Subject: Helicopter flight simulator, twelve a year

We build training simulators to order, each for one helicopter operator. We need a full simulator of the S-61N offshore helicopter, on a platform that moves in all six directions. It seats two pilots and an instructor and runs sixteen hours a day, indoors.

Beyond its own fittings the platform must carry 4,200 kg of crew and customers' equipment. One direction at a time, from mid-height, it must move 0.8 m up and down, 0.9 m fore, aft and sideways, 20° in roll and pitch, and 25° in yaw. We want 5 m/s² vertically, and 0.6 m/s over moves of 0.2 m. Pilots must not feel a bump when the motion reverses.

Each pilot needs a distant-looking view ahead and another on his own side, 30° wide, from 8° above the horizon to 14° below. The cyclic stick must be able to resist 250 N at the grip.

After a stop or a mains failure the platform must be down within 30 s from any pose, and nobody may step off before. Exposed metal must have less than 0.1 Ω to earth.

The hall gives oil at 103 bar, 450 l/min, and 230 V. Its access bridge lands at the tail, 2.8 m above the floor, with the platform down. The finished platform leaves through a door 4.8 m wide, on a 7 t crane. The computers and the oil power unit stand in other rooms.

We are fabricators and machinists. Volumes don't pay for patterns or press tools, and our lathe takes solid bar only up to 1.5 m long. Works cost should stay under €600,000, without computers and power unit.

The designer's answer:

## What the legs must lift

I allow 5.5 t for the platform. With 4.2 t of payload, 9.7 t moves. At 5 m/s² upward that is 9.7 × (9.81 + 5) = 144 kN.

The bridge fixes the deck at 2.8 m when everything is shut, and this shapes the motion system more than the load does.

| Layout | Result at the brief's limits |
|---|---|
| Three upright jacks on slides and a turntable | A jack with 1.6 m of working travel, cushions and end fittings is about 2.8 m long when shut. With joints and deck the floor stands at 4.2 m, before any slide is added |
| Six leaning jacks between two triangles | The shut legs are 2.55 m long but only 1.44 m high. The deck comes down to 2.77 m |

Six leaning jacks win, and they are also six copies of one unit. The hall has oil, and one jack peaks at 65.5 kN × 0.6 m/s = 39 kW, so electric drives would need a large new supply.

The lower joints lie on a 2,500 mm radius and the upper ones on 2,050 mm, in pairs 240 mm apart. At mid-height a leg is 3,313 mm long.

## Stroke: between the cushions and the bridge

Heave of +0.8 m asks most: √(2,104² + 3,360²) − 3,313 = 651 mm from the middle. The end cushions begin about 88 mm before each stop, so half a stroke must exceed 739 mm. I take 1,524 mm, or 762 each way. A stroke of 1,400 mm would run into the cushions. One of 1,800 mm would leave the deck about 0.42 m above the bridge.

## Bore and rod

With the platform 0.8 m down the legs lean most, and each carries 144 / 6 / 0.64 = 37 kN. A third of the supply pressure is left for the servo valve.

- 80 mm bore: 51.8 kN, of which 34.5 kN is usable. Too little.
- 90 mm bore: 65.5 kN, of which 43.7 kN is usable.

The 63.5 mm rod leaves half the piston area for pulling, 33 kN. If the whole extended leg were bare rod, it would buckle at π²EI/L² = 98 kN. A 56 mm rod would come to 59 kN on that basis.

At 600 mm/s a jack takes 229 l/min, and the valve is rated for 230. Its order must also name the pressure drop for that flow, which isn't stated yet.

## No bump at reversal

A rod guided by tight seals sticks before it slides. Here it floats on oil in a bronze tube with two hydrostatic bearings, 0.15 mm larger than the rod. The piston has narrow split iron rings. The price is a steady leak, estimated at 3.4 l/min per jack.

## Joints that swing far enough

A leg's lean runs from 25° to 50° over the required moves, and its direction in plan changes too. An ordinary spherical bearing of 60 mm bore tilts about 6°. I use a forked yoke on taper roller bearings with a 60 mm cross pin, twelve alike. The third rotation is the rod turning in its barrel. The position transducer's plate rides on a ball bearing, so this turning doesn't twist the transducer.

With the full 65.5 kN across the shaft, 125 mm from the pin, the moment is 8.2 kN·m. Even if all of it reached the 70 mm waist, the stress would be 243 MPa, moderate for 42CrMo4. Fatigue decides here, so the bearing shoulder has a rounded undercut and the waist a 4 mm fillet.

## Coming down without power

A sandwich valve under each servo valve cuts it off when the stop chain opens. It bleeds the cap end at 23 l/min, which is 60 mm/s, and feeds the rod end, so a jack that the platform pulls on shuts too. A full stroke takes 25.4 s.

The two jacks of a pedestal need 9.7 l at the rod ends, and their bearings leak up to 3 l meanwhile. The 50 l accumulator on the pressure line gives about 13 l between 103 bar and its 60 bar precharge, so little is left over. A stop after a quick move, with the line 10 bar lower, finds only about 11 l, and one at the top of a long climb almost none. Each pressure line therefore needs a second accumulator, kept full for stops alone, which moves can't draw on. It must be larger than 50 l, as the leak is only estimated, and stand on the floor, as the pedestal's cradles are full. The power unit must therefore not dump the accumulators until 30 s after a stop. The host has the gate's bolt drawn only when all six jacks signal home.

## Platform and cabin

A welded truss, 0.8 m deep, joins the three upper joint blocks. The deck frame is bolted to it on six pairs of pads, faced after welding. 

Above the frame, floor, cabin and cockpit are aluminium, to stay within the crane's limit. The platform is widest over its upper joint blocks, 4.25 m, so the door also limits the upper joint circle.

## A distant view in a short cockpit

A screen behind the window would look near. Each of the four displays has a tube looking down on a beamsplitter, in front of a concave mirror of 1,270 mm radius. The tube's face lies just inside the focus. Three peelable shims set each mirror's tilt and focus.

## Control feel

Four 200 N·m hydraulic loaders drive the cyclic's two axes, the collective and the pedals. At the top of the cyclic grip, 0.65 m from the axis, that is 308 N. Cross shafts and links under the raised floor join the two pilots' controls. Each loader lies under its own hatch.

## Materials and processes

Twelve sets a year, without patterns or press tools, means cut plate, sawn stock and turned bar.

| Pieces | Material | Process and what it asks |
|---|---|---|
| Yokes, pins, jack eyes | 42CrMo4 | Turned, milled, ground |
| Yoke housings, heads | C45 | Turned from hollow bar |
| Barrels | S355 | Cylinder tube, honed after welding so that end fits hold |
| Rods | Hardened shaft steel | Bought ground and chromed. At 1.9 m they are too long for the lathe, so their ends are milled |
| Stop tubes | Phosphor bronze | Turned, pockets milled |
| Manifolds | 6061-T6 | Sawn, drilled. One pattern serves both jacks of a pair |
| Pedestals, joint blocks | S355 | Cut plate, bored in line after welding |
| Truss, deck frame | Mostly S355 | Sawn and mitred box section, cut plate |
| Floor, skins, hoods | 5052-H32 | Laser, brake |
| Cabin frame | 6063-T6, sills 6061-T6 | Sawn, welded |

Bearings, valves, filters, accumulators, transducers, loaders, tubes, mirrors and seats are bought.

## Hoses and cables

Two hoses per jack fold back in a V that opens as the jack swings. Power, data, loader oil and cooling air reach the platform by a hanging loop from a floor stand. Clamps hold the cables and oil hoses at both ends, and they bend over a drum. Earth straps join the deck frame to the floor, and the floor to the rails, displays, cabin and cockpit shell.

## Assembly and service

1. Anchor the sole plates, lay the pipes, bolt down the pedestals.
2. Pin in the jacks, lower the truss over their drawn-in rods, then run the rods out and pin them.
3. Bolt on the deck frame, lay the floor, fit skirts and racks.
4. Lower the cabin frame over the racks; fit the controls, cockpit shell and displays.
5. Close the cabin roof, then fit rails and gate.

Joints have grease nipples, and rack backs and hatches come off.

## Check against the brief

| Target | Verdict |
|---|---|
| Excursions | Met, one at a time: heave +0.93/−1.12 m, surge at least 1.08 m, sway 1.1 m, pitch 28°, roll 29°, yaw 33° |
| 4,200 kg payload | To be tested. Level and shut, each jack holds 28 kN of its 65.5; the structure needs a load test |
| 5 m/s² | To be tested. 37 kN assumes a central load; the jack loads for the real centre of mass must first be worked out and held against the usable 43.7 kN |
| 0.6 m/s over 0.2 m | To be tested. The jacks need 0.51 m/s; pressure sags about 10 bar |
| No bump, sixteen-hour duty | To be tested. The life of joint bearings and welds under this duty is still to be calculated |
| View | To be tested. The window opens 10° up and 17° down; the image is estimated at 34° wide, 10° up and 16° down |
| 250 N at the grip | Not yet met. The loader can give 308 N, but its card gives way as a spring of 1 N·m a degree, only 15 N at 10° from trim. The card needs a stiffer setting |
| Down in 30 s | Not yet met: the stored oil can run short. 25.7 s calculated, to be tested under load once there is more |
| Nobody steps off before | Not met. The gate's bolt waits for six home signals, but it has a hand release. This must stay blocked mechanically until the bridge has landed |
| Earth under 0.1 Ω | To be measured; estimate 0.025 Ω on the platform. Jacks, pedestals, accumulators, control box, cabinets and trunking have no straps; they need them across each jack's joints and from all the others to the nearest sole plate, which the welded pipes earth |
| Bridge at 2.8 m | Met to the brief's one decimal: 3.89 − 1.12 = 2.77 m |
| Two pilots and an instructor | Met, three seats |
| 230 V | Met. The heavier rack's amplifiers and monitors take 3 × 600 + 2 × 90 W = 2.0 kW; its 16 A line gives 3.7 kW |
| 4.8 m door | Met, 4.25 m |
| 7 t crane | To be weighed; estimate 5.5 t |
| €600,000 | Not costed; bought parts and shop hours must be added up before release. Twelve like joints, six like jacks, stock sections and bought valves serve it |

Without cables and ducts, the machine is estimated at 11.1 t.

Weak spots I accept:

- Long climbs slow to about 0.2 m/s at the jacks, because 450 l/min is shared by six.
- The acrylic panes move about 0.5 mm against their aluminium at 40 °C, so their glue must stay elastic.

One I don't accept: the yoke shafts are bent to and fro in service, and their fatigue life is still to be tested. A broken shaft could drop the platform with people aboard, so that life must be calculated and proved on a rig before anyone rides; thicker shafts would need larger bearings. The model that follows has none of these changes yet, and can't be released until yokes, gate, stored oil, stick stiffness and earth straps are settled.

design.py (build123d, millimetres) builds the pieces and their assembly, and ends with product, the parts list, where each made piece names the folder of its shop programs. Its other words: bodies: what moves as one, the first standing still; joins: how the copies of a body hold; joints: a tree, each at 0 in the pose drawn; stops: copies that meet at the end of a range; loops: pins that close a linkage; cables: drawn only; order: each copy with the way it comes from, and how far; show: about six seconds of the product at work; stands: false if it is held, hung or bolted down; mounted: what a wall, door or bench holds; carries: the load of its use; yearly: how many are made in a year; spec: the ratings, loads, sizes and flows of such a product; drives: what moves each axis; tools: tool points with their payload. Part 1 of 8:

FILE: design.py
"""S-61N helicopter flight simulator on a six-jack hydraulic motion system. The nose points to -x."""

from collections import namedtuple
from math import atan2, cos, degrees, pi, radians, sin, sqrt, tan

from build123d import *


# ======================================================================== sizes
X, Y, Z, ORIGIN = Vector(1, 0, 0), Vector(0, 1, 0), Vector(0, 0, 1), Vector(0, 0, 0)
UPRIGHT = (Align.CENTER, Align.CENTER, Align.MIN)
HANGING = (Align.CENTER, Align.CENTER, Align.MAX)
SIDES = (1, -1)

# Metric fasteners. Cap screws are class 12.9 and bolts 8.8; every thread on a jack, a joint or the platform is set with locking compound
PITCH = {3: 0.5, 4: 0.7, 5: 0.8, 6: 1, 8: 1.25, 10: 1.5, 12: 1.75, 16: 2, 20: 2.5, 24: 3}
CLEARANCE = {3: 3.4, 4: 4.5, 5: 5.5, 6: 6.6, 8: 9, 10: 11, 12: 13.5, 16: 17.5, 20: 22, 24: 26}
CAP_HEAD = {3: (5.5, 2.5), 4: (7, 3), 6: (10, 5), 8: (13, 6), 10: (16, 8), 12: (18, 10), 16: (24, 14), 20: (30, 17)}  # ISO 4762: head, key
HEX_HEAD = {8: (13, 5.3), 10: (16, 6.4), 12: (18, 7.5), 16: (24, 10), 24: (36, 15)}  # ISO 4017: flats, height
BUTTON_HEAD = {4: (7.6, 2.2, 2.5), 6: (10.5, 3.3, 4), 8: (14, 4.4, 5)}  # ISO 7380: head, height, key
SUNK_HEAD = 13.44  # ISO 10642, M6
RIVET_NUT, CLINCH_NUT = (9, 11, 12), (5.4, 7.9, 2)  # M6 and M4, for walls too thin to tap: hole, head, length
DRILL_POINT = 118
INNER = "in the bore"

# What a piece is drawn from
Bore = namedtuple("Bore", "at along d depth tap pitch thread end sink", defaults=(0, 0, 0, "point", 0))  # end: point, flat or through
Arc = namedtuple("Arc", "d z r")  # in a turned outline: an arc of radius r to this point, hollow if r is negative; (d, z, c) is a corner with a chamfer c
Turned = namedtuple("Turned", "outside inside grooves holes", defaults=((), (), ()))  # along z; a groove is (d, from, to) or (d, from, to, INNER)
Section = namedtuple("Section", "type w h wall", defaults=(0, 0))
Member = namedtuple("Member", "section length start end holes place")  # along z; start and end are (mitre, bevel)
Sheet = namedtuple("Sheet", "t outward faces cuts holes", defaults=((), ()))  # faces: the inner skin; a cut is (middle, d) or (corners, radius)
Bent = namedtuple("Bent", "d wall radius points holes", defaults=((),))


def polar(r, angle, z=0):
    return Vector(r * cos(radians(angle)), r * sin(radians(angle)), z)


def pitch_circle(d, count, z=0, first=0):
    return [polar(d / 2, first + 360 * k / count, z) for k in range(count)]


def corners(dx, dy, z=0, x=0, y=0):
    return [Vector(x + i * dx, y + j * dy, z) for i, j in ((1, 1), (-1, 1), (-1, -1), (1, -1))]


def frame(at, z_dir, x_dir=None):
    return Plane(Vector(at), x_dir=x_dir, z_dir=z_dir).location


def point(place, *at):
    return (place * Pos(Vector(*at))).position


def direction(place, *way):
    return point(place, *way) - place.position


def drilled(at, along, d, depth, end="point", sink=0):
    return Bore(Vector(at), Vector(along).normalized(), d, depth, end=end, sink=sink)


def tapped(at, along, size, thread, pitch=None, through=False):
    """A tapped hole; a blind one is drilled three pitches deeper than its thread."""
    pitch = pitch or PITCH[size]
    core = round(size - pitch + 0.01, 1)
    return Bore(Vector(at), Vector(along).normalized(), core, thread + (0 if through else 3 * pitch), size, pitch, thread, "through" if through else "point")


def rivet_nut_hole(at, along, wall):
    return drilled(at, along, RIVET_NUT[0], wall, "through", RIVET_NUT[1])


def member(section, a, b, across, start=None, end=None, holes=()):
    """Stock from a to b with its width along `across`; start and end are the normals of the faces that it is cut to meet."""
    a, b = Vector(a), Vector(b)
    along = (b - a).normalized()
    lie = Plane(a, x_dir=Vector(across) - along * along.dot(Vector(across)), z_dir=along)

    def cut(normal):
        n = Vector(normal) if normal is not None else along
        n = n if n.dot(along) > 0 else -n
        return tuple(round(degrees(atan2(-n.dot(axis), n.dot(along))), 3) for axis in (lie.x_dir, lie.y_dir))

    own = [h._replace(at=lie.to_local_coords(h.at), along=lie.to_local_coords(a + h.along)) for h in holes]
    return Member(section, round((b - a).length, 3), cut(start), cut(end), own, lie.location)


# ---- Motion geometry: three pedestals, three upper blocks, six jacks at mid-stroke
PEDESTAL_ANGLES = (180, 300, 60)
LOWER_RADIUS, LOWER_HEIGHT = 2500, 350
UPPER_RADIUS, UPPER_HEIGHT = 2050, 2910
PAIR = 120  # each joint from the middle of its pair
UPPER_TILT = 20  # the upper yokes' shafts rise inward, about square to their jacks
JACK_LENGTH = (Vector(LOWER_RADIUS, PAIR, LOWER_HEIGHT) - polar(UPPER_RADIUS, 60, UPPER_HEIGHT) - polar(PAIR, -30)).length
STROKE, SUPPLY_BAR, JACK_SPEED = 1524, 103, 600

# ---- Universal joint, twelve alike. z runs from the joint's middle along the yoke's shaft, x along the cross pin
FRONT_BEARING = (80, 125, 29, 22)  # ISO 355, 32016: bore, outside, width, cup width
PIN_BEARING = (60, 95, 23, 17.5)  # ISO 355, 32012
SWIVEL_BEARING = (50, 72, 12)  # ISO 15, 61910
SEAT_OVER, SEAT_UNDER = 0.02, 0.03  # m5 under an inner ring, N7 round an outer one
FRONT_SEAT, PIN_SEAT, SWIVEL_SEAT = (bearing[1] - SEAT_UNDER for bearing in (FRONT_BEARING, PIN_BEARING, SWIVEL_BEARING))
LEAD_IN = 1
# The shim sets the preload, and lets the bolt be drawn up hard. It is sold 3 thick and peeled to the measured gap, which the bearings' widths and fits open from 2 to 2.5
SHIM = (17, 56, 2)
FORK_WIDTH, FORK_GAP, EAR_RADIUS, FORK_THROAT, FORK_BASE, FORK_FILLET = 140, 88, 62, 74, 105, 11
PIN_D, PIN_HEAD_D, YOKE_SEAL_D = PIN_BEARING[0], 75, 100
FRONT_CONE_Z, REAR_CUP_Z = 123, 250
FRONT_CUP_Z, REAR_CONE_Z = FRONT_CONE_Z + FRONT_BEARING[2], REAR_CUP_Z + PIN_BEARING[2]
YOKE_END = REAR_CONE_Z - SHIM[2]
CONE_CORNER = 1.5  # ISO 355: the corner of both cones' bores
UNDERCUT_R, UNDERCUT_DEPTH, UNDERCUT_WIDTH, UNDERCUT_RISE = 1.6, 0.3, 4, 1.1  # DIN 509 E 1.6 x 0.3 at the front cone's shoulder, where the shaft is bent to and fro
YOKE_SEAT_D, UNDERCUT_D = FRONT_BEARING[0] + SEAT_OVER, FRONT_BEARING[0] - 2 * UNDERCUT_DEPTH
YOKE_WAIST_D, YOKE_WAIST_Z, YOKE_WAIST_FILLET = 70, FRONT_CUP_Z + 2, 4  # between the two cones
YOKE_SHAFT = Turned([(YOKE_SEAL_D, FORK_BASE), (YOKE_SEAL_D, FRONT_CONE_Z, 1.5), (UNDERCUT_D + 2 * UNDERCUT_R, FRONT_CONE_Z), Arc(UNDERCUT_D, FRONT_CONE_Z + UNDERCUT_R, -UNDERCUT_R),
                     (UNDERCUT_D, FRONT_CONE_Z + UNDERCUT_WIDTH - UNDERCUT_RISE), (YOKE_SEAT_D, FRONT_CONE_Z + UNDERCUT_WIDTH), (YOKE_SEAT_D, YOKE_WAIST_Z - LEAD_IN),
                     (YOKE_WAIST_D + 2 * YOKE_WAIST_FILLET, YOKE_WAIST_Z), Arc(YOKE_WAIST_D, YOKE_WAIST_Z + YOKE_WAIST_FILLET, -YOKE_WAIST_FILLET),
                     (YOKE_WAIST_D, REAR_CUP_Z - 5, 1), (PIN_D + SEAT_OVER, REAR_CUP_Z - 5), (PIN_D + SEAT_OVER, YOKE_END, 1)], holes=[tapped((0, 0, YOKE_END), -Z, 16, 32)])
HOUSING_D, HOUSING_FLANGE_D, HOUSING_FRONT, HOUSING_SEAT, HOUSING_END = 160, 220, 108, 132, 305
HOUSING_SCREWS, SCREW_SINK = pitch_circle(186, 4, first=45), 13
NIPPLE_Z = 210
HOUSING = Turned([(HOUSING_D, HOUSING_FRONT, 2), (HOUSING_D, HOUSING_FRONT + SCREW_SINK), (HOUSING_FLANGE_D, HOUSING_FRONT + SCREW_SINK, 1), (HOUSING_FLANGE_D, HOUSING_SEAT, 1),
                  (HOUSING_D - 0.1, HOUSING_SEAT), (HOUSING_D - 0.1, HOUSING_END, 2)],
                 [(FRONT_SEAT, HOUSING_FRONT, 1), (FRONT_SEAT, FRONT_CUP_Z), (112, FRONT_CUP_Z), (112, FRONT_CUP_Z + 6), (85, FRONT_CUP_Z + 6), (85, REAR_CUP_Z),
                  (PIN_SEAT, REAR_CUP_Z), (PIN_SEAT, HOUSING_END, 1)],
                 holes=[*(drilled(p + Z * (HOUSING_FRONT + SCREW_SINK), Z, CLEARANCE[12], HOUSING_SEAT - HOUSING_FRONT - SCREW_SINK, "through") for p in HOUSING_SCREWS),
                        tapped((HOUSING_D / 2, 0, NIPPLE_Z), -X, 8, 10, 1), drilled((HOUSING_D / 2, 0, NIPPLE_Z), -X, 5, 40, "through")])
WASHER_T = 10
CLAMP_WASHER = Turned([(76, 0, 0.5), (76, WASHER_T, 1.5)], [(CLEARANCE[16], 0), (CLEARANCE[16], WASHER_T)])
EYE_BALL, EYE_HALF, EYE_RIB, EYE_RIB_D, EYE_FLAT_END, EYE_NECK_D = 70, 41, 7, 85, 100, 100
CONE_BACK = EYE_RIB + PIN_BEARING[2]
PIN_END, PIN_TOP = -FORK_WIDTH / 2 + SHIM[2], FORK_WIDTH / 2 + 2
PIN_SEAT_D = PIN_D - 0.02  # g6: the pin slides through its two cones, so that no press force crosses their rollers; its bolt clamps them
CROSS_PIN = Turned([(PIN_D - 0.04, PIN_END, 1), (PIN_D - 0.04, -CONE_BACK - 2), (PIN_SEAT_D, -CONE_BACK - 1), (PIN_SEAT_D, CONE_BACK),
                    (PIN_HEAD_D - 0.04, CONE_BACK, 1.5), (PIN_HEAD_D - 0.04, PIN_TOP, 1.5)],
                   holes=[tapped((0, 0, PIN_END), Z, 16, 32), tapped((0, 0, PIN_TOP), -Z, 8, 10, 1), drilled((0, 0, PIN_TOP), -Z, 6, PIN_TOP + 3),
                          drilled((PIN_D / 2, 0, 0), -X, 4, PIN_D / 2, "through")])
PIN_SPACER = Turned([(PIN_HEAD_D, 0, 1), (PIN_HEAD_D, FORK_GAP / 2 - CONE_BACK, 1)], [(PIN_D + 0.3, 0), (PIN_D + 0.3, FORK_GAP / 2 - CONE_BACK)])

# ---- Jack. z runs up the leg from the lower joint, x toward the manifold
BORE_D, BARREL_D, ROD_D, PISTON_LENGTH = 90, 110, 63.5, 150  # bore and piston
BARREL_START, BARREL_END, HEAD_TOP = 235, 2155, 2235
CAP_FACE = BARREL_START + 26
STOP_FACE = CAP_FACE + PISTON_LENGTH + STROKE
PISTON_Z = CAP_FACE + STROKE / 2
FLANGE_D, FLANGE_T, CAP_T, SPIGOT_D = 160, 40, 35, BORE_D - 0.05  # the spigots are f7, so that the oil cannot press their O-rings into the gap
CAP_SCREWS, HEAD_SCREWS = corners(54, 42), pitch_circle(136, 6)
RING_ROOT_D, RING_GROOVE = 85.2, 4  # for O-rings 85 x 3 of 90 Shore A
CAP_RING_Z = BARREL_START + 13


def eye_outline(neck, cone):
    """A ball, and the cone of this half angle that runs from it down to a neck."""
    c, s = cos(radians(cone)), sin(radians(cone))
    return [(0, -EYE_BALL), Arc(2 * EYE_BALL, 0, EYE_BALL), Arc(2 * EYE_BALL * c, EYE_BALL * s, EYE_BALL), (neck, (EYE_BALL - neck / 2 * c) / s)]


CAP = Turned([*eye_outline(EYE_NECK_D, 25), (EYE_NECK_D, BARREL_START - CAP_T),
              (FLANGE_D, BARREL_START - CAP_T, 1), (FLANGE_D, BARREL_START, 1), (SPIGOT_D, BARREL_START), (SPIGOT_D, CAP_FACE, 2)],
             grooves=[(RING_ROOT_D, CAP_RING_Z, CAP_RING_Z + RING_GROOVE)], holes=[drilled(p + Z * BARREL_START, -Z, CLEARANCE[10], CAP_T, "through") for p in CAP_SCREWS])
# The piston shuts these rows of holes one after another: a jack that runs away is braked over 85 mm with about 2.5 g at most, and lands at 0.2 m/s or less
CUSHION_ROWS = (14, 26, 36, 46, 56, 66, 76, 86, 96, 106)  # from the end of the stroke; the last row has six holes, the others two
CAP_CUSHION, HEAD_CUSHION = (2, 2, 2, 2, 2.5, 2.5, 3, 4, 5, 5), (1.5, 1.5, 1.5, 1.5, 1.5, 1.5, 1.5, 2.5, 3, 5)
CUSHION = [(polar(1, 90 + turn), end + way * off, d) for end, way, sizes in ((CAP_FACE, 1, CAP_CUSHION), (STOP_FACE, -1, HEAD_CUSHION))
           for off, d in zip(CUSHION_ROWS, sizes) for turn in range(0, 360, 60 if off == CUSHION_ROWS[-1] else 180)]
FEED_Z, DRAIN_Z, PORT_SEAT = BARREL_END - FLANGE_T / 2, BARREL_END + 40, 75
MOUTH_EASE = (BORE_D + 1, 2)  # 14 degrees, and as wide as an O-ring in its groove: the lead-in at both ends
BARREL = Turned([(BARREL_D, BARREL_START), (BARREL_D, BARREL_END)],
                [(MOUTH_EASE[0], BARREL_START), (BORE_D, BARREL_START + MOUTH_EASE[1]), (BORE_D, BARREL_END - MOUTH_EASE[1]), (MOUTH_EASE[0], BARREL_END)],
                holes=[drilled(way * BARREL_D / 2 + Z * z, -way, d, 12, "through") for way, z, d in (*CUSHION, (Y, FEED_Z, 5))])
WELD_GROOVE = 5  # the sealing welds under the cap and the head lie in these bevels, and are dressed flush
SLEEVE_BORE = BARREL_D + 0.3
COLLAR_D, COLLAR_OFFSET, COLLAR_LENGTH, GALLERY = 170, 10, 150, (138, 38, 138)
COLLAR_NECK_D, COLLAR_NECK = 118, 20  # the inner sealing weld lies at the end of this neck, away from the tube's socket
TUBE_X, TUBE_D, TUBE_BORE, TUBE_SOCKET = 74, 25, 20, 15
COLLAR_HOLES = [*(tapped(p, Z, 10, 24) for p in CAP_SCREWS), drilled((TUBE_X, 0, COLLAR_LENGTH), -Z, TUBE_BORE, 60), drilled((TUBE_X, 0, COLLAR_LENGTH), -Z, TUBE_D + 0.1,
        TUBE_SOCKET)]
UPPER_COLLAR_Z = STOP_FACE + CAP_FACE - BARREL_START
CAP_PORT_Z, ROD_PORT_Z, PORT_D = 1060, 1260, 19
SADDLE_LENGTH, SADDLE_HALF, SADDLE_HEEL, SADDLE_FACE, SADDLE_SCREW = 60, 70, 15, 100, 52  # a saddle is open, and is welded along its heels, away from its tube
SENSOR_X, SENSOR_D, SENSOR_ROD_D, SENSOR_START, SENSOR_END, SENSOR_LUG = -120, 28, 12, 520, 2250, 28
SENSOR_BORE = SENSOR_D + 0.5
SADDLE_HOLES = [drilled((TUBE_X, 0, 0), Z, TUBE_BORE, 36), drilled((TUBE_X, 0, 0), Z, TUBE_D + 0.1, TUBE_SOCKET, "flat"),
                drilled((SADDLE_FACE, 0, SADDLE_LENGTH / 2), -X, PORT_D, 26), *(tapped((SADDLE_FACE, s * SADDLE_SCREW, SADDLE_LENGTH / 2), -X, 10, 24) for s in SIDES)]
SENSOR_TAP = tapped((SENSOR_X - SENSOR_LUG, 0, SADDLE_LENGTH / 2), X, 8, 16, through=True)
FEED_TUBE = Section("tube", TUBE_D, 0, (TUBE_D - TUBE_BORE) / 2)
CAP_TUBE = member(FEED_TUBE, (TUBE_X, 0, BARREL_START + COLLAR_LENGTH - TUBE_SOCKET), (TUBE_X, 0, CAP_PORT_Z - SADDLE_LENGTH / 2 + TUBE_SOCKET), X)
HEAD_TUBE = member(FEED_TUBE, (TUBE_X, 0, ROD_PORT_Z + SADDLE_LENGTH / 2 - TUBE_SOCKET), (TUBE_X, 0, UPPER_COLLAR_Z - COLLAR_LENGTH + TUBE_SOCKET), X)


def banjo_port(z, side, depth):
    """A spot-faced M14 x 1.5 port in the rim of a flange."""
    return [drilled((0, side * FLANGE_D / 2, z), -Y * side, 26, FLANGE_D / 2 - PORT_SEAT, "flat"), tapped((0, side * PORT_SEAT, z), -Y * side, 14, 11, 1.5),
            drilled((0, side * PORT_SEAT, z), -Y * side, 5, depth, "through")]


HEAD_FLANGE = Turned([(FLANGE_D, BARREL_END - FLANGE_T, 1), (FLANGE_D, BARREL_END, 1)], [(SLEEVE_BORE, BARREL_END - FLANGE_T, 1), (SLEEVE_BORE, BARREL_END, WELD_GROOVE)],
                     holes=[*(tapped(p + Z * BARREL_END, -Z, 10, 22) for p in HEAD_SCREWS), *banjo_port(FEED_Z, 1, 22)])
# Stop tube: two hydrostatic bearings with a relief between them, fed from a gallery round its outside; three holes drain the relief into the head
STOP_COLLAR_D, STOP_COLLAR_TOP, STOP_TOP, LAND_D, RELIEF = 104, BARREL_END + 10, BARREL_END + 24, ROD_D + 0.15, (72, STOP_FACE + 135, STOP_FACE + 177)
STOP_RINGS = (STOP_FACE + 10, BARREL_END - 10, STOP_COLLAR_TOP + 5)
POCKET_ROWS, POCKET_LENGTH, POCKET_CUTTER, POCKET_DEPTH = (STOP_FACE + 15, STOP_TOP - 55), 40, 32, 1  # narrow pockets between wide lands leak little
POCKETS = pitch_circle(LAND_D + 2 * POCKET_DEPTH - POCKET_CUTTER, 3)
GALLERY_D, JET_SINK, JET_LENGTH, JET_BORE = 86, 0.5, 4, 0.45
JETS = [(p.normalized(), z) for p in POCKETS for z in (POCKET_ROWS[0] + 25, POCKET_ROWS[1] + 8)]  # a restrictor feeds each pocket
RELIEF_DRAINS = [drilled(p, -Z, 6, STOP_TOP - RELIEF[2] + 3) for p in pitch_circle(75, 3, STOP_TOP, 60)]
STOP_TUBE = Turned([(SPIGOT_D, STOP_FACE, 2), (SPIGOT_D, BARREL_END), (STOP_COLLAR_D, BARREL_END, 0.5), (STOP_COLLAR_D, STOP_COLLAR_TOP, 1), (SPIGOT_D, STOP_COLLAR_TOP),
                    (SPIGOT_D, STOP_TOP, 1.5)],
                   [(LAND_D, STOP_FACE, 1), (LAND_D, STOP_TOP, 1)],
                   [*((RING_ROOT_D, z, z + RING_GROOVE) for z in STOP_RINGS), (GALLERY_D, STOP_FACE + 24, FEED_Z + 5), (*RELIEF, INNER)],
                   [tapped(way * GALLERY_D / 2 + Z * z, -way, 4, 6.5) for way, z in JETS] + [drilled(way * GALLERY_D / 2 + Z * z, -way, 2, 11, "through") for way, z in JETS]
                   + RELIEF_DRAINS)
ROD_SEAL, WIPER, SEAL_Z, DRAIN_ROOM = (ROD_D, 78.5, 10), (ROD_D, 76, 8), HEAD_TOP - 18, (82, DRAIN_Z + 4)
HEAD = Turned([(FLANGE_D, BARREL_END, 1), (FLANGE_D, HEAD_TOP, 2)],
              [(STOP_COLLAR_D + 0.4, BARREL_END, 1), (STOP_COLLAR_D + 0.4, STOP_COLLAR_TOP), (BORE_D, STOP_COLLAR_TOP, 1.5), (BORE_D, STOP_TOP + 1),
               (DRAIN_ROOM[0], STOP_TOP + 1), DRAIN_ROOM, (ROD_D + 0.5, DRAIN_ROOM[1], 1), (ROD_D + 0.5, HEAD_TOP - WIPER[2]), (WIPER[1], HEAD_TOP - WIPER[2]), (WIPER[1], HEAD_TOP, 0.5)],
              [(ROD_SEAL[1], SEAL_Z - 10.3, SEAL_Z, INNER)],
              [*(drilled(p + Z * HEAD_TOP, -Z, CLEARANCE[10], HEAD_TOP - BARREL_END, "through") for p in HEAD_SCREWS), *banjo_port(DRAIN_Z, -1, 36)])
COVER_T = 5
PISTON_D, PISTON_NOSE_D, PISTON_SOCKET, PISTON_SINK = BORE_D - 0.3, 87, 40, 65
PISTON_RING, PISTON_RINGS = (BORE_D, 83.4, 3), (30, 45, 102, 117)  # split iron rings: outside, inside, width
STAND_OFF = (52, 2)  # the piston lands on this ring, so that the oil gets under it to lift off
PISTON = Turned([(STAND_OFF[0], 0, 0.5), STAND_OFF, (PISTON_NOSE_D, STAND_OFF[1], 1), (PISTON_NOSE_D, 16), (PISTON_D, 20), (PISTON_D, PISTON_LENGTH - 20),
                 (PISTON_NOSE_D, PISTON_LENGTH - 16), (PISTON_NOSE_D, PISTON_LENGTH, 1)],
                [(36, 0, 1), (36, PISTON_SINK), (CLEARANCE[20], PISTON_SINK), (CLEARANCE[20], PISTON_LENGTH - PISTON_SOCKET), (ROD_D + 0.05, PISTON_LENGTH - PISTON_SOCKET),
                 (ROD_D + 0.05, PISTON_LENGTH, 1)],
                [(PISTON_RING[1] - 0.4, z, z + PISTON_RING[2] + 0.05) for z in PISTON_RINGS])
ROD_START, ROD_END = PISTON_Z + PISTON_LENGTH - PISTON_SOCKET, 3030
NECK_D, NECK_LENGTH, NECK_FLATS, ROD_LEAD_IN = 58, 16, 55, 10  # the seals go on over a cone of 15 degrees, and the flats take a spanner
EYE_STUD, EYE_PITCH, EYE_STUD_LENGTH = 36, 2, 50
ROD = Turned([(ROD_D, ROD_START, 1), (ROD_D, ROD_END - NECK_LENGTH - ROD_LEAD_IN), (NECK_D, ROD_END - NECK_LENGTH), (NECK_D, ROD_END, 1)],
             holes=[tapped(Z * ROD_START, Z, 20, 40), tapped(Z * ROD_END, -Z, EYE_STUD, EYE_STUD_LENGTH + 4, EYE_PITCH)])  # sold ground and hard chromed
# The eye is screwed hard on the rod, and the two turn in the barrel. The rod plate rides on a ball bearing, so the transducer takes no torque
ROD_PLATE_T, ROD_PLATE_R, ROD_PLATE_TIP, PLATE_SHOULDER, ROD_PLATE_Z = 15, 58, 16, 67, ROD_END + 0.2
EYE_SEAT = round(JACK_LENGTH - ROD_END, 2)  # z runs down the leg from the upper joint
EYE_SHOULDER, JOURNAL_D, SHANK_D = round(JACK_LENGTH - ROD_PLATE_Z - SWIVEL_BEARING[2], 2), SWIVEL_BEARING[0] + 0.01, 70
WAIST_D, WAIST_END, WAIST_RISE = 62, 124, 20  # the waist lets the jack swing 30 degrees toward its yoke
ROD_EYE = Turned([*eye_outline(WAIST_D, 35), (WAIST_D, WAIST_END), (SHANK_D, WAIST_END + WAIST_RISE), (SHANK_D, EYE_SHOULDER - 6, 1), (56, EYE_SHOULDER - 6), (56, EYE_SHOULDER),
                  (JOURNAL_D, EYE_SHOULDER), (JOURNAL_D, EYE_SEAT, 0.5), (EYE_STUD, EYE_SEAT), (EYE_STUD, EYE_SEAT + EYE_STUD_LENGTH, 2)],
                 grooves=[(33, EYE_SEAT, EYE_SEAT + 5)])
# Manifold. The valve pad is ISO 10372-06-05: four ports on a 50.8 circle, M10 at 73 x 85.7
MANIFOLD_FACE, MANIFOLD_FLANK, MANIFOLD_BOTTOM, MANIFOLD_TOP, VALVE_X, PORT_CIRCLE = 260, -155, 910, 1310, 160, 25.4
VALVE_SCREWS, FILTER_SCREWS = corners(73 / 2, 85.7 / 2, x=VALVE_X), corners(30, 46, x=VALVE_X)
VALVE_PIN_AT, VALVE_PIN, VALVE_PIN_HOLE = Vector(-PORT_CIRCLE, 19.1), (6.35, 6), (8, 7)  # from the middle of the pad; diameter and length
VALVE_BODY, FILTER_HEAD, ABORT_BODY, RELIEF_BODY = 110, 140, 70, 45
BOWL_D, BOWL_LENGTH, BOWL_ROOT, BOWL_SKEW = 136, 330, Vector(20, -92, -FILTER_HEAD / 2), 28
VALVE_Z, ABORT_PLUG = MANIFOLD_TOP + ABORT_BODY, Vector(125, 0, ABORT_BODY / 2)  # the abort valve lies between the manifold and the servo valve
# Pressure and return each have two ports, joined by a cross hole, so that one manifold serves both jacks of a pair; the outer ports are plugged
HOSE_Y, HOSE_P_Z, HOSE_T_Z, CROSS_HOLE_X, GAUGE_Z, FEED_FROM_Z = 36, 985, 1135, 225, 1130, 1225
DRAIN_TO_Z = FEED_FROM_Z + DRAIN_Z - FEED_Z
RELIEF_PORT, RELIEF_SCREW = 14, 28
RELIEFS = {s: Vector(VALVE_X + s * PORT_CIRCLE / 2, MANIFOLD_FLANK, z) for s, z in ((1, 1236), (-1, 1188))}  # from the cap end (1) and the rod end (-1) to the return
RELIEF_SCREWS = [p + X * s * RELIEF_SCREW for p in RELIEFS.values() for s in SIDES]
MANIFOLD_SINK = 60
MANIFOLD_SCREWS = [Vector(MANIFOLD_FACE - MANIFOLD_SINK, s * SADDLE_SCREW, z) for s in SIDES for z in (CAP_PORT_Z, ROD_PORT_Z)]
MANIFOLD_HOLES = [
    drilled((VALVE_X + PORT_CIRCLE, 0, MANIFOLD_TOP), -Z, PORT_D, MANIFOLD_TOP - CAP_PORT_Z + 8), drilled((SADDLE_FACE, 0, CAP_PORT_Z), X, PORT_D,
            VALVE_X + PORT_CIRCLE - SADDLE_FACE - 2),  # B, to the cap end
    drilled((VALVE_X - PORT_CIRCLE, 0, MANIFOLD_TOP), -Z, PORT_D, MANIFOLD_TOP - RELIEFS[-1].Z + 12), drilled((SADDLE_FACE, 0, ROD_PORT_Z), X, PORT_D,
            VALVE_X - PORT_CIRCLE - SADDLE_FACE - 2),  # A, to the rod end
    drilled((VALVE_X, PORT_CIRCLE, MANIFOLD_TOP), -Z, PORT_D, 205), drilled((VALVE_X, PORT_CIRCLE, MANIFOLD_BOTTOM), Z, PORT_D, 205),  # P, from the filter
    drilled((VALVE_X, -PORT_CIRCLE, MANIFOLD_TOP), -Z, PORT_D, MANIFOLD_TOP - HOSE_T_Z + 16), drilled((VALVE_X, -PORT_CIRCLE, MANIFOLD_BOTTOM), Z, PORT_D,
            HOSE_P_Z - MANIFOLD_BOTTOM + 16),  # T; P to the filter
    *(h for z in (HOSE_P_Z, HOSE_T_Z) for at, way, depth in (((MANIFOLD_FACE, -HOSE_Y, z), -X, MANIFOLD_FACE - VALVE_X + 12), ((MANIFOLD_FACE, HOSE_Y, z), -X, MANIFOLD_FACE - CROSS_HOLE_X + 5),
                                                             ((CROSS_HOLE_X, PORT_SEAT, z), -Y, PORT_SEAT + HOSE_Y + 5))
      for h in (drilled(at, way, 22, depth), tapped(at, way, 27, 20, 2))),
    *(drilled((SADDLE_FACE, 0, z), X, 28, 2, "flat") for z in (CAP_PORT_Z, ROD_PORT_Z)),  # seats for O-rings 23 x 2.5
    *(h for p in MANIFOLD_SCREWS for h in (drilled(p + X * MANIFOLD_SINK, -X, 18, MANIFOLD_SINK, "flat"), drilled((SADDLE_FACE, p.Y, p.Z), X, CLEARANCE[10], p.X - SADDLE_FACE, "through"))),
    drilled(VALVE_PIN_AT + Vector(VALVE_X, 0, MANIFOLD_TOP), -Z, *VALVE_PIN_HOLE),
    *(tapped(p + Z * MANIFOLD_TOP, -Z, 10, 24) for p in VALVE_SCREWS), *(tapped(p + Z * MANIFOLD_BOTTOM, Z, 10, 24) for p in FILTER_SCREWS),
    *(h for s, p in RELIEFS.items() for h in (drilled((VALVE_X, p.Y, p.Z), Y, RELIEF_PORT, -MANIFOLD_FLANK - PORT_CIRCLE),
                                              drilled((VALVE_X + s * PORT_CIRCLE, p.Y, p.Z), Y, RELIEF_PORT, -MANIFOLD_FLANK))),
    *(tapped(p, Y, 6, 13) for p in RELIEF_SCREWS),
    *(h for at, way, depth in (((VALVE_X, PORT_SEAT, FEED_FROM_Z), -Y, PORT_SEAT - PORT_CIRCLE), ((VALVE_X, MANIFOLD_FLANK, DRAIN_TO_Z), Y, -MANIFOLD_FLANK - PORT_CIRCLE),
                               ((VALVE_X + PORT_CIRCLE, PORT_SEAT, GAUGE_Z), -Y, PORT_SEAT))
      for h in (tapped(at, way, 14, 11, 1.5), drilled(at, way, 12, depth)))]
BANJO_RISE, BANJO_REACH, BANJO_SOCKET, PIPE_D = 16, 40, 14, 10
PIPE_RUN = Vector(-VALVE_X, 0, FEED_Z - FEED_FROM_Z)
BEARING_PIPE = member(Section("tube", PIPE_D, 0, 1.5), ORIGIN, Z * (PIPE_RUN.length - 2 * (BANJO_REACH - BANJO_SOCKET)), X)
PIPE_WAY = PIPE_RUN.normalized()
PIPE_PORTS = {1: (Vector(VALVE_X, PORT_SEAT, FEED_FROM_Z), Vector(0, PORT_SEAT, FEED_Z)), -1: (Vector(VALVE_X, MANIFOLD_FLANK, DRAIN_TO_Z), Vector(0, -PORT_SEAT, DRAIN_Z))}
DRAIN_PIPE = Bent(PIPE_D, 1.5, 40, [PIPE_PORTS[-1][end] - Y * BANJO_RISE + PIPE_WAY * along
                                    for end, along in ((0, BANJO_REACH - BANJO_SOCKET), (0, 110), (1, -480), (1, BANJO_SOCKET - BANJO_REACH))])
TAIL_RISE, TAIL_REACH, ELBOW_REACH, HOSE_D, MAIN_HOSE_D, BULKHEAD_STUD = 42, 130, 220, 38, 50, 45
TAIL_DROOP = 22  # a jack's elbows point inward, and this far down its leg
JACK_TAILS = {s: [frame((MANIFOLD_FACE, s * HOSE_Y, z), X, (0, s * cos(radians(TAIL_DROOP)), -sin(radians(TAIL_DROOP)))) for z in (HOSE_P_Z, HOSE_T_Z)] for s in SIDES}
CLEAT_AT, CLEAT_T, LEAD_PITCH = Vector(138, 40, 500), 4, 9

# ---- Pedestal. x runs outward from the middle of the machine
# All heights count from the top of the levelling grout. The anchors end at the slab; pipe stands and trunking are bedded in the grout
SCREED = 25
SOLE_T, SOLE_FROM, SOLE_TO, SOLE_HALF, ANCHOR_LUG = 40, 1860, 3210, 430, 75
ANCHORS = [Vector(x, s * (SOLE_HALF + 15)) for x in (2000, 2350, 2950) for s in SIDES]
FOOT_T, FOOT_FROM, FOOT_TO, FOOT_HALF = 30, 2130, 3200, 425
FOOT_TOP = SOLE_T + FOOT_T
FOOT_BOLTS = [Vector(x, s * 395) for x in (2200, 2520, 2780, 3120) for s in SIDES]
CHEEK_T, CHEEK_Y, CHEEK_WINDOW, CHEEK_WINDOW_R = 25, 319, Vector(2430, 455), 210
CHEEK_FROM, CHEEK_PEAK, CHEEK_ROUND, HORN_R = 2140, 200, 150, 38
RIM_T, RIM_WIDTH, RIM_TO, RIM_TOP = 15, 50, 2950, 415  # a rim stiffens the cheek round its foot
WALL_T, WALL_PLACES, WALL_OVER = 25, (HOUSING_SEAT, 265), 120
BOTTLE_D, BOTTLE_LENGTH, BOTTLE_SHIFT, BOTTLE_PITCH, BOTTLE_SLOPE, CRADLE_EASE = 250, 1300, 150, 370, 55, 1
DOWNHILL, OFF_SLOPE = polar(1, -BOTTLE_SLOPE), polar(1, 90 - BOTTLE_SLOPE)
BOTTLES = [Vector(2875, 590) + DOWNHILL * BOTTLE_PITCH * k for k in range(2)]  # x and height of the two accumulators
STRAP_W, STRAP_T, STRAP_BEND, STRAP_FOOT, STRAP_HOLE, STRAP_SPLAY, STRAP_GAP = 40, 4, 6, 182, 160, 15, 1  # its bolts draw the gap shut
STRAP_SHOULDER = polar(BOTTLE_D / 2, STRAP_SPLAY)
STRAP_HEEL = STRAP_SHOULDER + polar((STRAP_SHOULDER.Y - STRAP_GAP) / cos(radians(STRAP_SPLAY)), STRAP_SPLAY - 90)
CHEEK_HOLES = [tapped(c + DOWNHILL * s * STRAP_HOLE + Z * CHEEK_T / 2, -OFF_SLOPE, 10, 20) for c in BOTTLES for s in SIDES]
# Oil: pressure above, return below, from the middle block to a block on each sole plate
MAIN_D, MAIN_WALL, MAIN_SOCKET, MAIN_HEIGHTS = 42, 4, 20, (215, 135)
HUB_FLATS, HUB_HEIGHT, HUB_FOOT, HUB_FOOT_T = 200, 280, 170, 15
HUB = member(Section("hex", HUB_FLATS), Z * HUB_FOOT_T, Z * HUB_HEIGHT, Y, holes=[
    *(h for z in MAIN_HEIGHTS for a in PEDESTAL_ANGLES for h in (drilled(polar(HUB_FLATS / 2, a, z), polar(-1, a), MAIN_D + 0.5, MAIN_SOCKET),
                                                                 drilled(polar(HUB_FLATS / 2, a, z), polar(-1, a), 25, HUB_FLATS / 2 - 4))),
    *(h for z in MAIN_HEIGHTS for h in (tapped((HUB_FLATS / 2, 0, z), -X, 36, 22, 2), drilled((HUB_FLATS / 2, 0, z), -X, 30, HUB_FLATS / 2 + 18)))])
SPLITTER_FROM, SPLITTER_TO, SPLITTER_HALF, SPLITTER_TOP = 1940, 2060, 90, 280
SPLITTER_X = (SPLITTER_FROM + SPLITTER_TO) / 2
# Two risers stand on that block, each with a tee for the hoses of the pedestal's two jacks. The accumulators hang on its side
TEES, TEE_BAR, TEE_SOCKET, RISER_Y, TEE_DROOP = (Vector(1975, 0, 520), Vector(2030, 0, 430)), 60, 10, -50, 6
SUPPLY_SENSOR = Vector(TEES[0].X, 0, SPLITTER_TOP)  # the pedestal's gauge reads a transducer here, so that no oil enters its box
BOTTLE_PORTS = [Vector(tee.X, -SPLITTER_HALF, z) for tee, z in zip(TEES, MAIN_HEIGHTS)]
SPLITTER = member(Section("rect", SPLITTER_TO - SPLITTER_FROM, 2 * SPLITTER_HALF), (SPLITTER_X, 0, SOLE_T), (SPLITTER_X, 0, SPLITTER_TOP), X, holes=[
    *(h for p in BOTTLE_PORTS for at, way, depth in (((SPLITTER_FROM, 0, p.Z), X, p.X - SPLITTER_FROM + 5), ((p.X, RISER_Y, SPLITTER_TOP), -Z, SPLITTER_TOP - p.Z))
      for h in (drilled(at, way, MAIN_D + 0.5, MAIN_SOCKET), drilled(at, way, 25, depth))),
    *(h for p in BOTTLE_PORTS for h in (drilled(p, Y, 22, SPLITTER_HALF), tapped(p, Y, 27, 20, 2))),
    tapped(SUPPLY_SENSOR, -Z, 14, 11, 1.5), drilled(SUPPLY_SENSOR, -Z, 6, SPLITTER_TOP - MAIN_HEIGHTS[0])])
MAIN_TUBE = Section("tube", MAIN_D, 0, MAIN_WALL)
MAIN_PIPE = member(MAIN_TUBE, X * (HUB_FLATS / 2 - MAIN_SOCKET), X * (SPLITTER_FROM + MAIN_SOCKET), Y)
RISERS = {name: member(MAIN_TUBE, (tee.X, RISER_Y, SPLITTER_TOP - MAIN_SOCKET), (tee.X, RISER_Y, tee.Z - TEE_BAR / 2 + TEE_SOCKET), X)
          for name, tee in zip(("Pressure riser", "Return riser"), TEES)}
RISER_TEE = member(Section("rect", TEE_BAR, TEE_BAR), -Y * SPLITTER_HALF, Y * SPLITTER_HALF, X, holes=[
    drilled(Y * SPLITTER_HALF, -Y, 22, 2 * SPLITTER_HALF, "through"), *(tapped(Y * s * SPLITTER_HALF, -Y * s, 27, 20, 2) for s in SIDES),
    *(drilled((0, RISER_Y, -TEE_BAR / 2), Z, d, depth) for d, depth in ((MAIN_D + 0.5, TEE_SOCKET), (20, TEE_BAR / 2)))])
TEE_TAILS = {s: [frame(tee + Y * s * SPLITTER_HALF, Y * s, (-cos(radians(TEE_DROOP)), 0, -sin(radians(TEE_DROOP)))) for tee in TEES] for s in SIDES}
STAND_X, STAND_T = 1000, 20
TRUNKING = member(Section("box", 100, 70, 2), (260, 130, 35), (SOLE_FROM - 40, 130, 35), Y)
# Each pedestal has two servo cards and a relay card. Those of the near one lie in the control box
BOX_ANGLE, BOX_SHIFT = 300, 30
BOX_T, BOX_END_T, BOX_BACK, BOX_FRONT, BOX_HALF, BOX_HIGH, BOX_LOW = 4, 8, 3235, 3430, 590, 425, 300
BOX_SLOPE = Vector(BOX_FRONT - BOX_BACK, 0, BOX_LOW - BOX_HIGH)
BOX_TOP = frame(Vector(BOX_BACK, 0, BOX_HIGH) + BOX_SLOPE / 2, BOX_SLOPE.cross(Y), Y)  # the middle of the sloping top, x along the box
BOX_GAUGE, GAUGE_D = -475, 100
CARD_LENGTH, CARD_WIDTH, CARD_T, CARD_RISE, CARD_Z, CARD_HOLES = 160, 100, 2, 10, 160, corners(74, 44)  # Eurocard
BOX_CARDS = [frame((BOX_BACK, y, CARD_Z), X, Y) for y in (330, -330, 0)]  # the last is the relay card
BOX_GLAND, CONTROL_GLAND, GLAND_HOLES, LEAD_D, CONTROL_D = Vector(BOX_FRONT - 70, 0, 50), Vector(8, 0, 55), pitch_circle(15, 4, first=45), 7, 12
SUPPLY_LEAD_D, GAUGE_TERMINAL = 10, 58  # the supply transducer and the gauge end on the relay card, to both sides of the control cable's terminals
BOX_ANCHORS = [Vector(BOX_BACK + 60, s * 480) for s in SIDES]
card_taps = lambda cards, t: [tapped(point(card, p), -X, 4, t, through=True) for card in cards for p in CARD_HOLES]
gland_taps = lambda gland: [tapped(gland, Y, 32, BOX_END_T, 1.5, True), tapped(gland + CONTROL_GLAND, Y, 20, BOX_END_T, 1.5, True)]
# Its door hangs from a friction hinge, which holds it open; a quarter turn of the T-handle draws its cam from behind the sill
BOX_DOOR_T, BOX_SILL, BOX_HEAD, BOX_OPENING_HALF, BOX_DOOR_SWING = 3, 45, 236, 545, 100
BOX_HINGE_R, BOX_LEAF, BOX_KNUCKLE, BOX_KNUCKLES = 2 * BOX_DOOR_T, 32, 100, 11
BOX_HINGE = frame((BOX_FRONT + BOX_T + BOX_HINGE_R, 0, 256), -Y, X)  # x outward, y up
BOX_HINGE_SCREWS = [Vector(BOX_DOOR_T - BOX_HINGE_R, 23, 165 * k) for k in range(-3, 4)]
BOX_HINGE_HOLE = 5.5  # for M4, with room for the scatter along so long a row
BOX_LATCH = frame((BOX_FRONT + BOX_T + BOX_DOOR_T, -195, 168), X, -Z)  # x down, z outward
ESCUTCHEON_T, ESCUTCHEON_SCREWS, HANDLE_WIDTH, CAM_REACH, CAM_T, CAM_ENDS = 12, [X * 45, X * 90], 160, BOX_DOOR_T + BOX_T + 0.1, 4, (-14, 138)

BOX_BODY = Sheet(BOX_T, -X, [[(BOX_BACK, s * BOX_HALF, z) for s, z in ((1, BOX_T), (1, BOX_HIGH), (-1, BOX_HIGH), (-1, BOX_T))],
                             [(x, s * BOX_HALF, BOX_T) for x, s in ((BOX_BACK, 1), (BOX_BACK, -1), (BOX_FRONT, -1), (BOX_FRONT, 1))]],
                 [(p + Z * BOX_T, CLEARANCE[10]) for p in BOX_ANCHORS], card_taps(BOX_CARDS, BOX_T))
across_box = lambda x, half, low, high: [Vector(x, s * half, z) for s, z in ((1, low), (1, high), (-1, high), (-1, low))]
BOX_FACE = Sheet(BOX_T, X, [across_box(BOX_FRONT, BOX_HALF, BOX_T, BOX_LOW),
                            [(x, s * BOX_HALF, z) for x, s, z in ((BOX_FRONT, 1, BOX_LOW), (BOX_FRONT, -1, BOX_LOW), (BOX_BACK, -1, BOX_HIGH), (BOX_BACK, 1, BOX_HIGH))]],
                 [(across_box(BOX_FRONT, BOX_OPENING_HALF, BOX_SILL, BOX_HEAD), 12), (point(BOX_TOP, X * BOX_GAUGE), GAUGE_D + 1)],
                 [tapped(point(BOX_HINGE, p - X * BOX_DOOR_T), -X, 4, BOX_T, through=True) for p in BOX_HINGE_SCREWS])
BOX_END = Sheet(BOX_END_T, Y, [[(BOX_BACK, 0, BOX_T), (BOX_BACK, 0, BOX_HIGH), (BOX_FRONT, 0, BOX_LOW), (BOX_FRONT, 0, BOX_T)]], holes=gland_taps(BOX_GLAND))
LATCH_BOSS, LATCH_SQUARE = 22, 12
BOX_DOOR = Sheet(BOX_DOOR_T, X, [across_box(BOX_FRONT + BOX_T, BOX_HALF - 15, 12, BOX_HINGE.position.Z - BOX_HINGE_R - 1)],
                 [(point(BOX_LATCH, p - Z * BOX_DOOR_T), d) for p, d in ((ORIGIN, LATCH_BOSS + 0.5), *((q, CLEARANCE[4]) for q in ESCUTCHEON_SCREWS))])
BOX_CHART, BOX_CHARTS = Sheet(5, Z, [corners(75, 100)]), [-280 + 154 * k for k in range(6)]  # raised plates for the charging and test instructions
# At the other two pedestals the cards stand one above another on an upright plate, in a slim cabinet with a pressure indicator on its side
CABINET_SHIFT, CABINET_T, CABINET_BACK, CABINET_FRONT, CABINET_HALF, CABINET_TOP, CABINET_EAR = 200, 6, 3245, 3305, 100, 400, (35, 500)
CABINET_OUTER, CABINET_X = CABINET_HALF + BOX_END_T, (CABINET_BACK + CABINET_FRONT) / 2
CABINET_CARDS = [frame((CABINET_BACK, 0, 115 + 110 * k), X, Y) for k in range(3)]
CABINET_GLAND, CABINET_ANCHORS = Vector(CABINET_X, 0, 40), [Vector(CABINET_X, s * 165) for s in SIDES]
CABINET_SCREWS = [Vector(CABINET_FRONT, BOX_END_T / 2, z) for z in (75, 225, 375)]
INDICATOR_AT, INDICATOR_SIZE, INDICATOR_SPIGOT, INDICATOR_SCREWS = Vector(CABINET_X, 0, 290), (54, 110, 35), 14, [Y * s * 40 for s in SIDES]
INDICATOR = frame(INDICATOR_AT + Y * CABINET_OUTER, Y, X)
CABINET_FOOT = Sheet(CABINET_T, Z, [corners(42, 190, 0, CABINET_X - 3)], [(p, CLEARANCE[10]) for p in CABINET_ANCHORS])
CABINET_PLATE = Sheet(CABINET_T, -X, [[Vector(CABINET_BACK, s * y, z) for s in SIDES for y, z in ((CABINET_OUTER, CABINET_T), (CABINET_OUTER, CABINET_TOP), CABINET_EAR)[::s]]],
                      [((CABINET_BACK, 0, CABINET_EAR[1] - 40), 30)], card_taps(CABINET_CARDS, CABINET_T))  # it is lifted by its ear
CABINET_SIDE = Sheet(BOX_END_T, Y, [[(CABINET_BACK, 0, CABINET_T), (CABINET_BACK, 0, CABINET_TOP), (CABINET_FRONT, 0, CABINET_TOP), (CABINET_FRONT, 0, CABINET_T)]],
                     holes=[*gland_taps(CABINET_GLAND), *(tapped(p, -X, 4, 8) for p in CABINET_SCREWS)])
INDICATOR_SIDE = CABINET_SIDE._replace(cuts=[(INDICATOR_AT, INDICATOR_SPIGOT + 0.5)],
                                       holes=[*CABINET_SIDE.holes, *(drilled(INDICATOR_AT + Z * p.Y, Y, CLEARANCE[4], BOX_END_T, "through") for p in INDICATOR_SCREWS)])
CABINET_ROOF = Sheet(BOX_T, -Z, [corners(CABINET_FRONT - CABINET_X, CABINET_HALF, CABINET_TOP, CABINET_X)])
CABINET_COVER = Sheet(2, X, [across_box(CABINET_FRONT, CABINET_OUTER, CABINET_T + 2, CABINET_TOP)],
                      [((p.X, s * (p.Y + CABINET_HALF), p.Z), CLEARANCE[4]) for p in CABINET_SCREWS for s in SIDES])
Housing = namedtuple("Housing", "place cards gland half")
HOUSINGS = {a: Housing(Rot(0, 0, a) * Pos(0, BOX_SHIFT, 0), BOX_CARDS, BOX_GLAND, BOX_HALF + BOX_END_T) if a == BOX_ANGLE else
            Housing(Rot(0, 0, a) * Pos(0, CABINET_SHIFT, 0), CABINET_CARDS, CABINET_GLAND, CABINET_OUTER) for a in PEDESTAL_ANGLES}

SOLE_HOLES = [*(drilled(p + Y * 35 * (1 if p.Y > 0 else -1) + Z * SOLE_T, -Z, CLEARANCE[24], SOLE_T, "through") for p in ANCHORS),
              *(tapped(p + Z * SOLE_T, -Z, 24, SOLE_T, through=True) for p in FOOT_BOLTS)]
FOOT_HOLES = [drilled(p + Z * FOOT_T, -Z, CLEARANCE[24], FOOT_T, "through") for p in FOOT_BOLTS]
WALL_HOLES = [tapped(p + Y * s * PAIR, Z, 12, WALL_T, through=True) for p in HOUSING_SCREWS for s in SIDES]
STRAP_HOLES = [drilled((s * STRAP_HOLE, STRAP_GAP, 0), Y, CLEARANCE[10], STRAP_T, "through") for s in SIDES]

# ---- Upper joint block, in the frame of its yoke housings: x down, z inward
BLOCK_FRAME = frame((UPPER_RADIUS, 0, UPPER_HEIGHT), (-cos(radians(UPPER_TILT)), 0, sin(radians(UPPER_TILT))), (-sin(radians(UPPER_TILT)), 0, -cos(radians(UPPER_TILT))))
BLOCK_HALF, BLOCK_CEILING, BLOCK_TOP_T, BLOCK_CHEEK_T = 240, -225, 30, 20
BLOCK_NOSE, BLOCK_BACK, BLOCK_BACK_T, BLOCK_DEPTH = -165, 330, 25, 150
BLOCK_TOP_X = BLOCK_CEILING - BLOCK_TOP_T
GUARD_T, GUARD_WINDOW, GUARD_WINDOW_D, GUARD_LOBE, GUARD_STUDS = 25, -90, 230, 45, [Vector(150, s * 112) for s in SIDES]  # the rod plates pass 15 or more under the lobes
GUARD_SCREWS = [Vector(BLOCK_CEILING - BLOCK_TOP_T / 2, y) for y in (-200, -110, 110, 200)]
GUARD_HOLES = [*(drilled(p, Z, CLEARANCE[12], GUARD_T, "through") for p in GUARD_SCREWS), *(tapped(p, Z, 24, GUARD_T, through=True) for p in GUARD_STUDS),
               *(drilled((x, s * y), Z, 22, GUARD_T, "through") for x, y in ((-110, 165), (75, 125)) for s in SIDES)]
BLOCK_TOP = frame(X * BLOCK_CEILING, -X, Z)
LATTICE_BOLTS = [Vector(-75, y, BLOCK_TOP_T) for y in (-135, -75)]  # the three tops are alike; the far one carries the lattice here
BLOCK_TOP_HOLES = [*(tapped((BLOCK_NOSE, p.Y, BLOCK_TOP_T / 2), X, 12, 24) for p in GUARD_SCREWS), *(tapped(p, -Z, 10, 16) for p in LATTICE_BOLTS)]
PROP_STUD = Turned([(24, -GUARD_T + 2, 2), (24, 0), (66, 0, 0.5), (66, 14, 3), (30, 14), (30, 26, 3)], grooves=[(20, -6, 0)])  # the service props locate on these
# A strut between the yokes carries the props' thrust from the guard to the block's wall, so that the guard's screws take only shear
STRUT_AT, STRUT_D, STRUT_STUD, STRUT_LENGTH = Vector(90, 0), 40, WALL_T - 2, WALL_PLACES[0] - BLOCK_NOSE
STRUT_TAP = tapped(STRUT_AT, Z, 20, WALL_T, through=True)
GUARD_STRUT = Turned([(20, -STRUT_STUD, 2), (20, 0), (STRUT_D, 0, 1), (STRUT_D, STRUT_LENGTH, 1)], grooves=[(16.4, -5, 0)],
                     holes=[drilled((STRUT_D / 2, 0, STRUT_LENGTH - 40), -X, 10, STRUT_D, "through")])  # for a tommy bar

# ---- Truss: three like sides, each drawn at x = TRUSS_X with y along it
TRUSS_X, TRUSS_TOP, RING_Z, RING_HALF, POST_Y = 1000, 3190, 2440, 700, 620
CHORD_BOX, TRUSS_BOX, BRACE_BOX = Section("box", 120, 120, 10), Section("box", 100, 100, 8), Section("box", 80, 80, 6)
CHORD_Z, RING_TOP = TRUSS_TOP - CHORD_BOX.h / 2, RING_Z + TRUSS_BOX.h / 2
BLOCK_BACKS = {s: Rot(0, 0, 60 * s) * BLOCK_FRAME * Pos(0, 0, BLOCK_BACK + BLOCK_BACK_T) for s in SIDES}


def on_block(side, z):
    """Where the middle plane of a truss side meets the back of a joint block at this height."""
    at, normal = BLOCK_BACKS[side].position, direction(BLOCK_BACKS[side], Z)
    return Vector(TRUSS_X, at.Y - ((TRUSS_X - at.X) * normal.X + (z - at.Z) * normal.Z) / normal.Y, z)


def ring_corner(side, turn=0, z=RING_Z):
    return point(Rot(0, 0, turn), TRUSS_X, side * RING_HALF, z)


TOP_CHORD = member(CHORD_BOX, on_block(-1, CHORD_Z), on_block(1, CHORD_Z), X, *(direction(BLOCK_BACKS[s], Z) for s in (-1, 1)))
BOTTOM_CHORD = member(TRUSS_BOX, ring_corner(-1), ring_corner(1), X, polar(1, 60), polar(1, 120))
RING_TIE = member(TRUSS_BOX, ring_corner(1), ring_corner(-1, 120), polar(1, 60), polar(1, 120), polar(1, 180))
TOP_TIE = member(TRUSS_BOX, *(point(Rot(0, 0, a), TRUSS_X - CHORD_BOX.w / 2, s * POST_Y, CHORD_Z) for a, s in ((0, 1), (120, -1))), polar(1, 60), X, polar(1, 120))
TRUSS_POST = member(TRUSS_BOX, (TRUSS_X, 0, RING_TOP), (TRUSS_X, 0, TRUSS_TOP - CHORD_BOX.h), X)
END_DIAGONALS = {s: member(TRUSS_BOX, (TRUSS_X, s * (POST_Y + TRUSS_BOX.h / 2), RING_TOP + 60), on_block(s, UPPER_HEIGHT + 50), X, Y, direction(BLOCK_BACKS[s], Z)) for s in SIDES}
TRUSS_BRACE = member(BRACE_BOX, (TRUSS_X, TRUSS_BOX.h / 2 - POST_Y, RING_TOP + 55), (TRUSS_X, POST_Y - TRUSS_BOX.h / 2, TRUSS_TOP - CHORD_BOX.h - 55), X, Y, Y)
GUSSET = Sheet(8, X, [[(0, y, RING_Z + z) for y, z in ((-90, -35), (90, -35), (215, 150), (150, 235), (-150, 235), (-215, 150))]])
# The deck is bolted down on six pairs of pads, which are faced and drilled once their frames are welded
KEEL_Y, BEARER_X, PAD_HALF, PAD_T, PAD_BOLTS = 730, 1500, 100, 20, corners(76, 76)
side_chord_y = lambda x: (TRUSS_X - x * cos(radians(60))) / sin(radians(60))
PADS = [Vector(x, s * y) for x, y in ((-TRUSS_X, KEEL_Y), (2 * (TRUSS_X - KEEL_Y * sin(radians(60))), KEEL_Y), (BEARER_X, side_chord_y(BEARER_X))) for s in SIDES]
TRUSS_PAD = Sheet(PAD_T, Z, [corners(PAD_HALF, PAD_HALF)], holes=[tapped(p, Z, 16, PAD_T, through=True) for p in PAD_BOLTS])
DECK_PAD = Sheet(PAD_T, Z, [corners(PAD_HALF, PAD_HALF)], holes=[drilled(p, Z, 18, PAD_T, "through") for p in PAD_BOLTS])

# ---- Deck: a welded steel frame, an aluminium floor and a skirt. Sizes are to the inside of the skirt
DECK_FRONT, DECK_REAR, DECK_HALF, DECK_TOP, FLOOR_T, SKIN = -2870, 3050, 1800, 3890, 12, 2.5
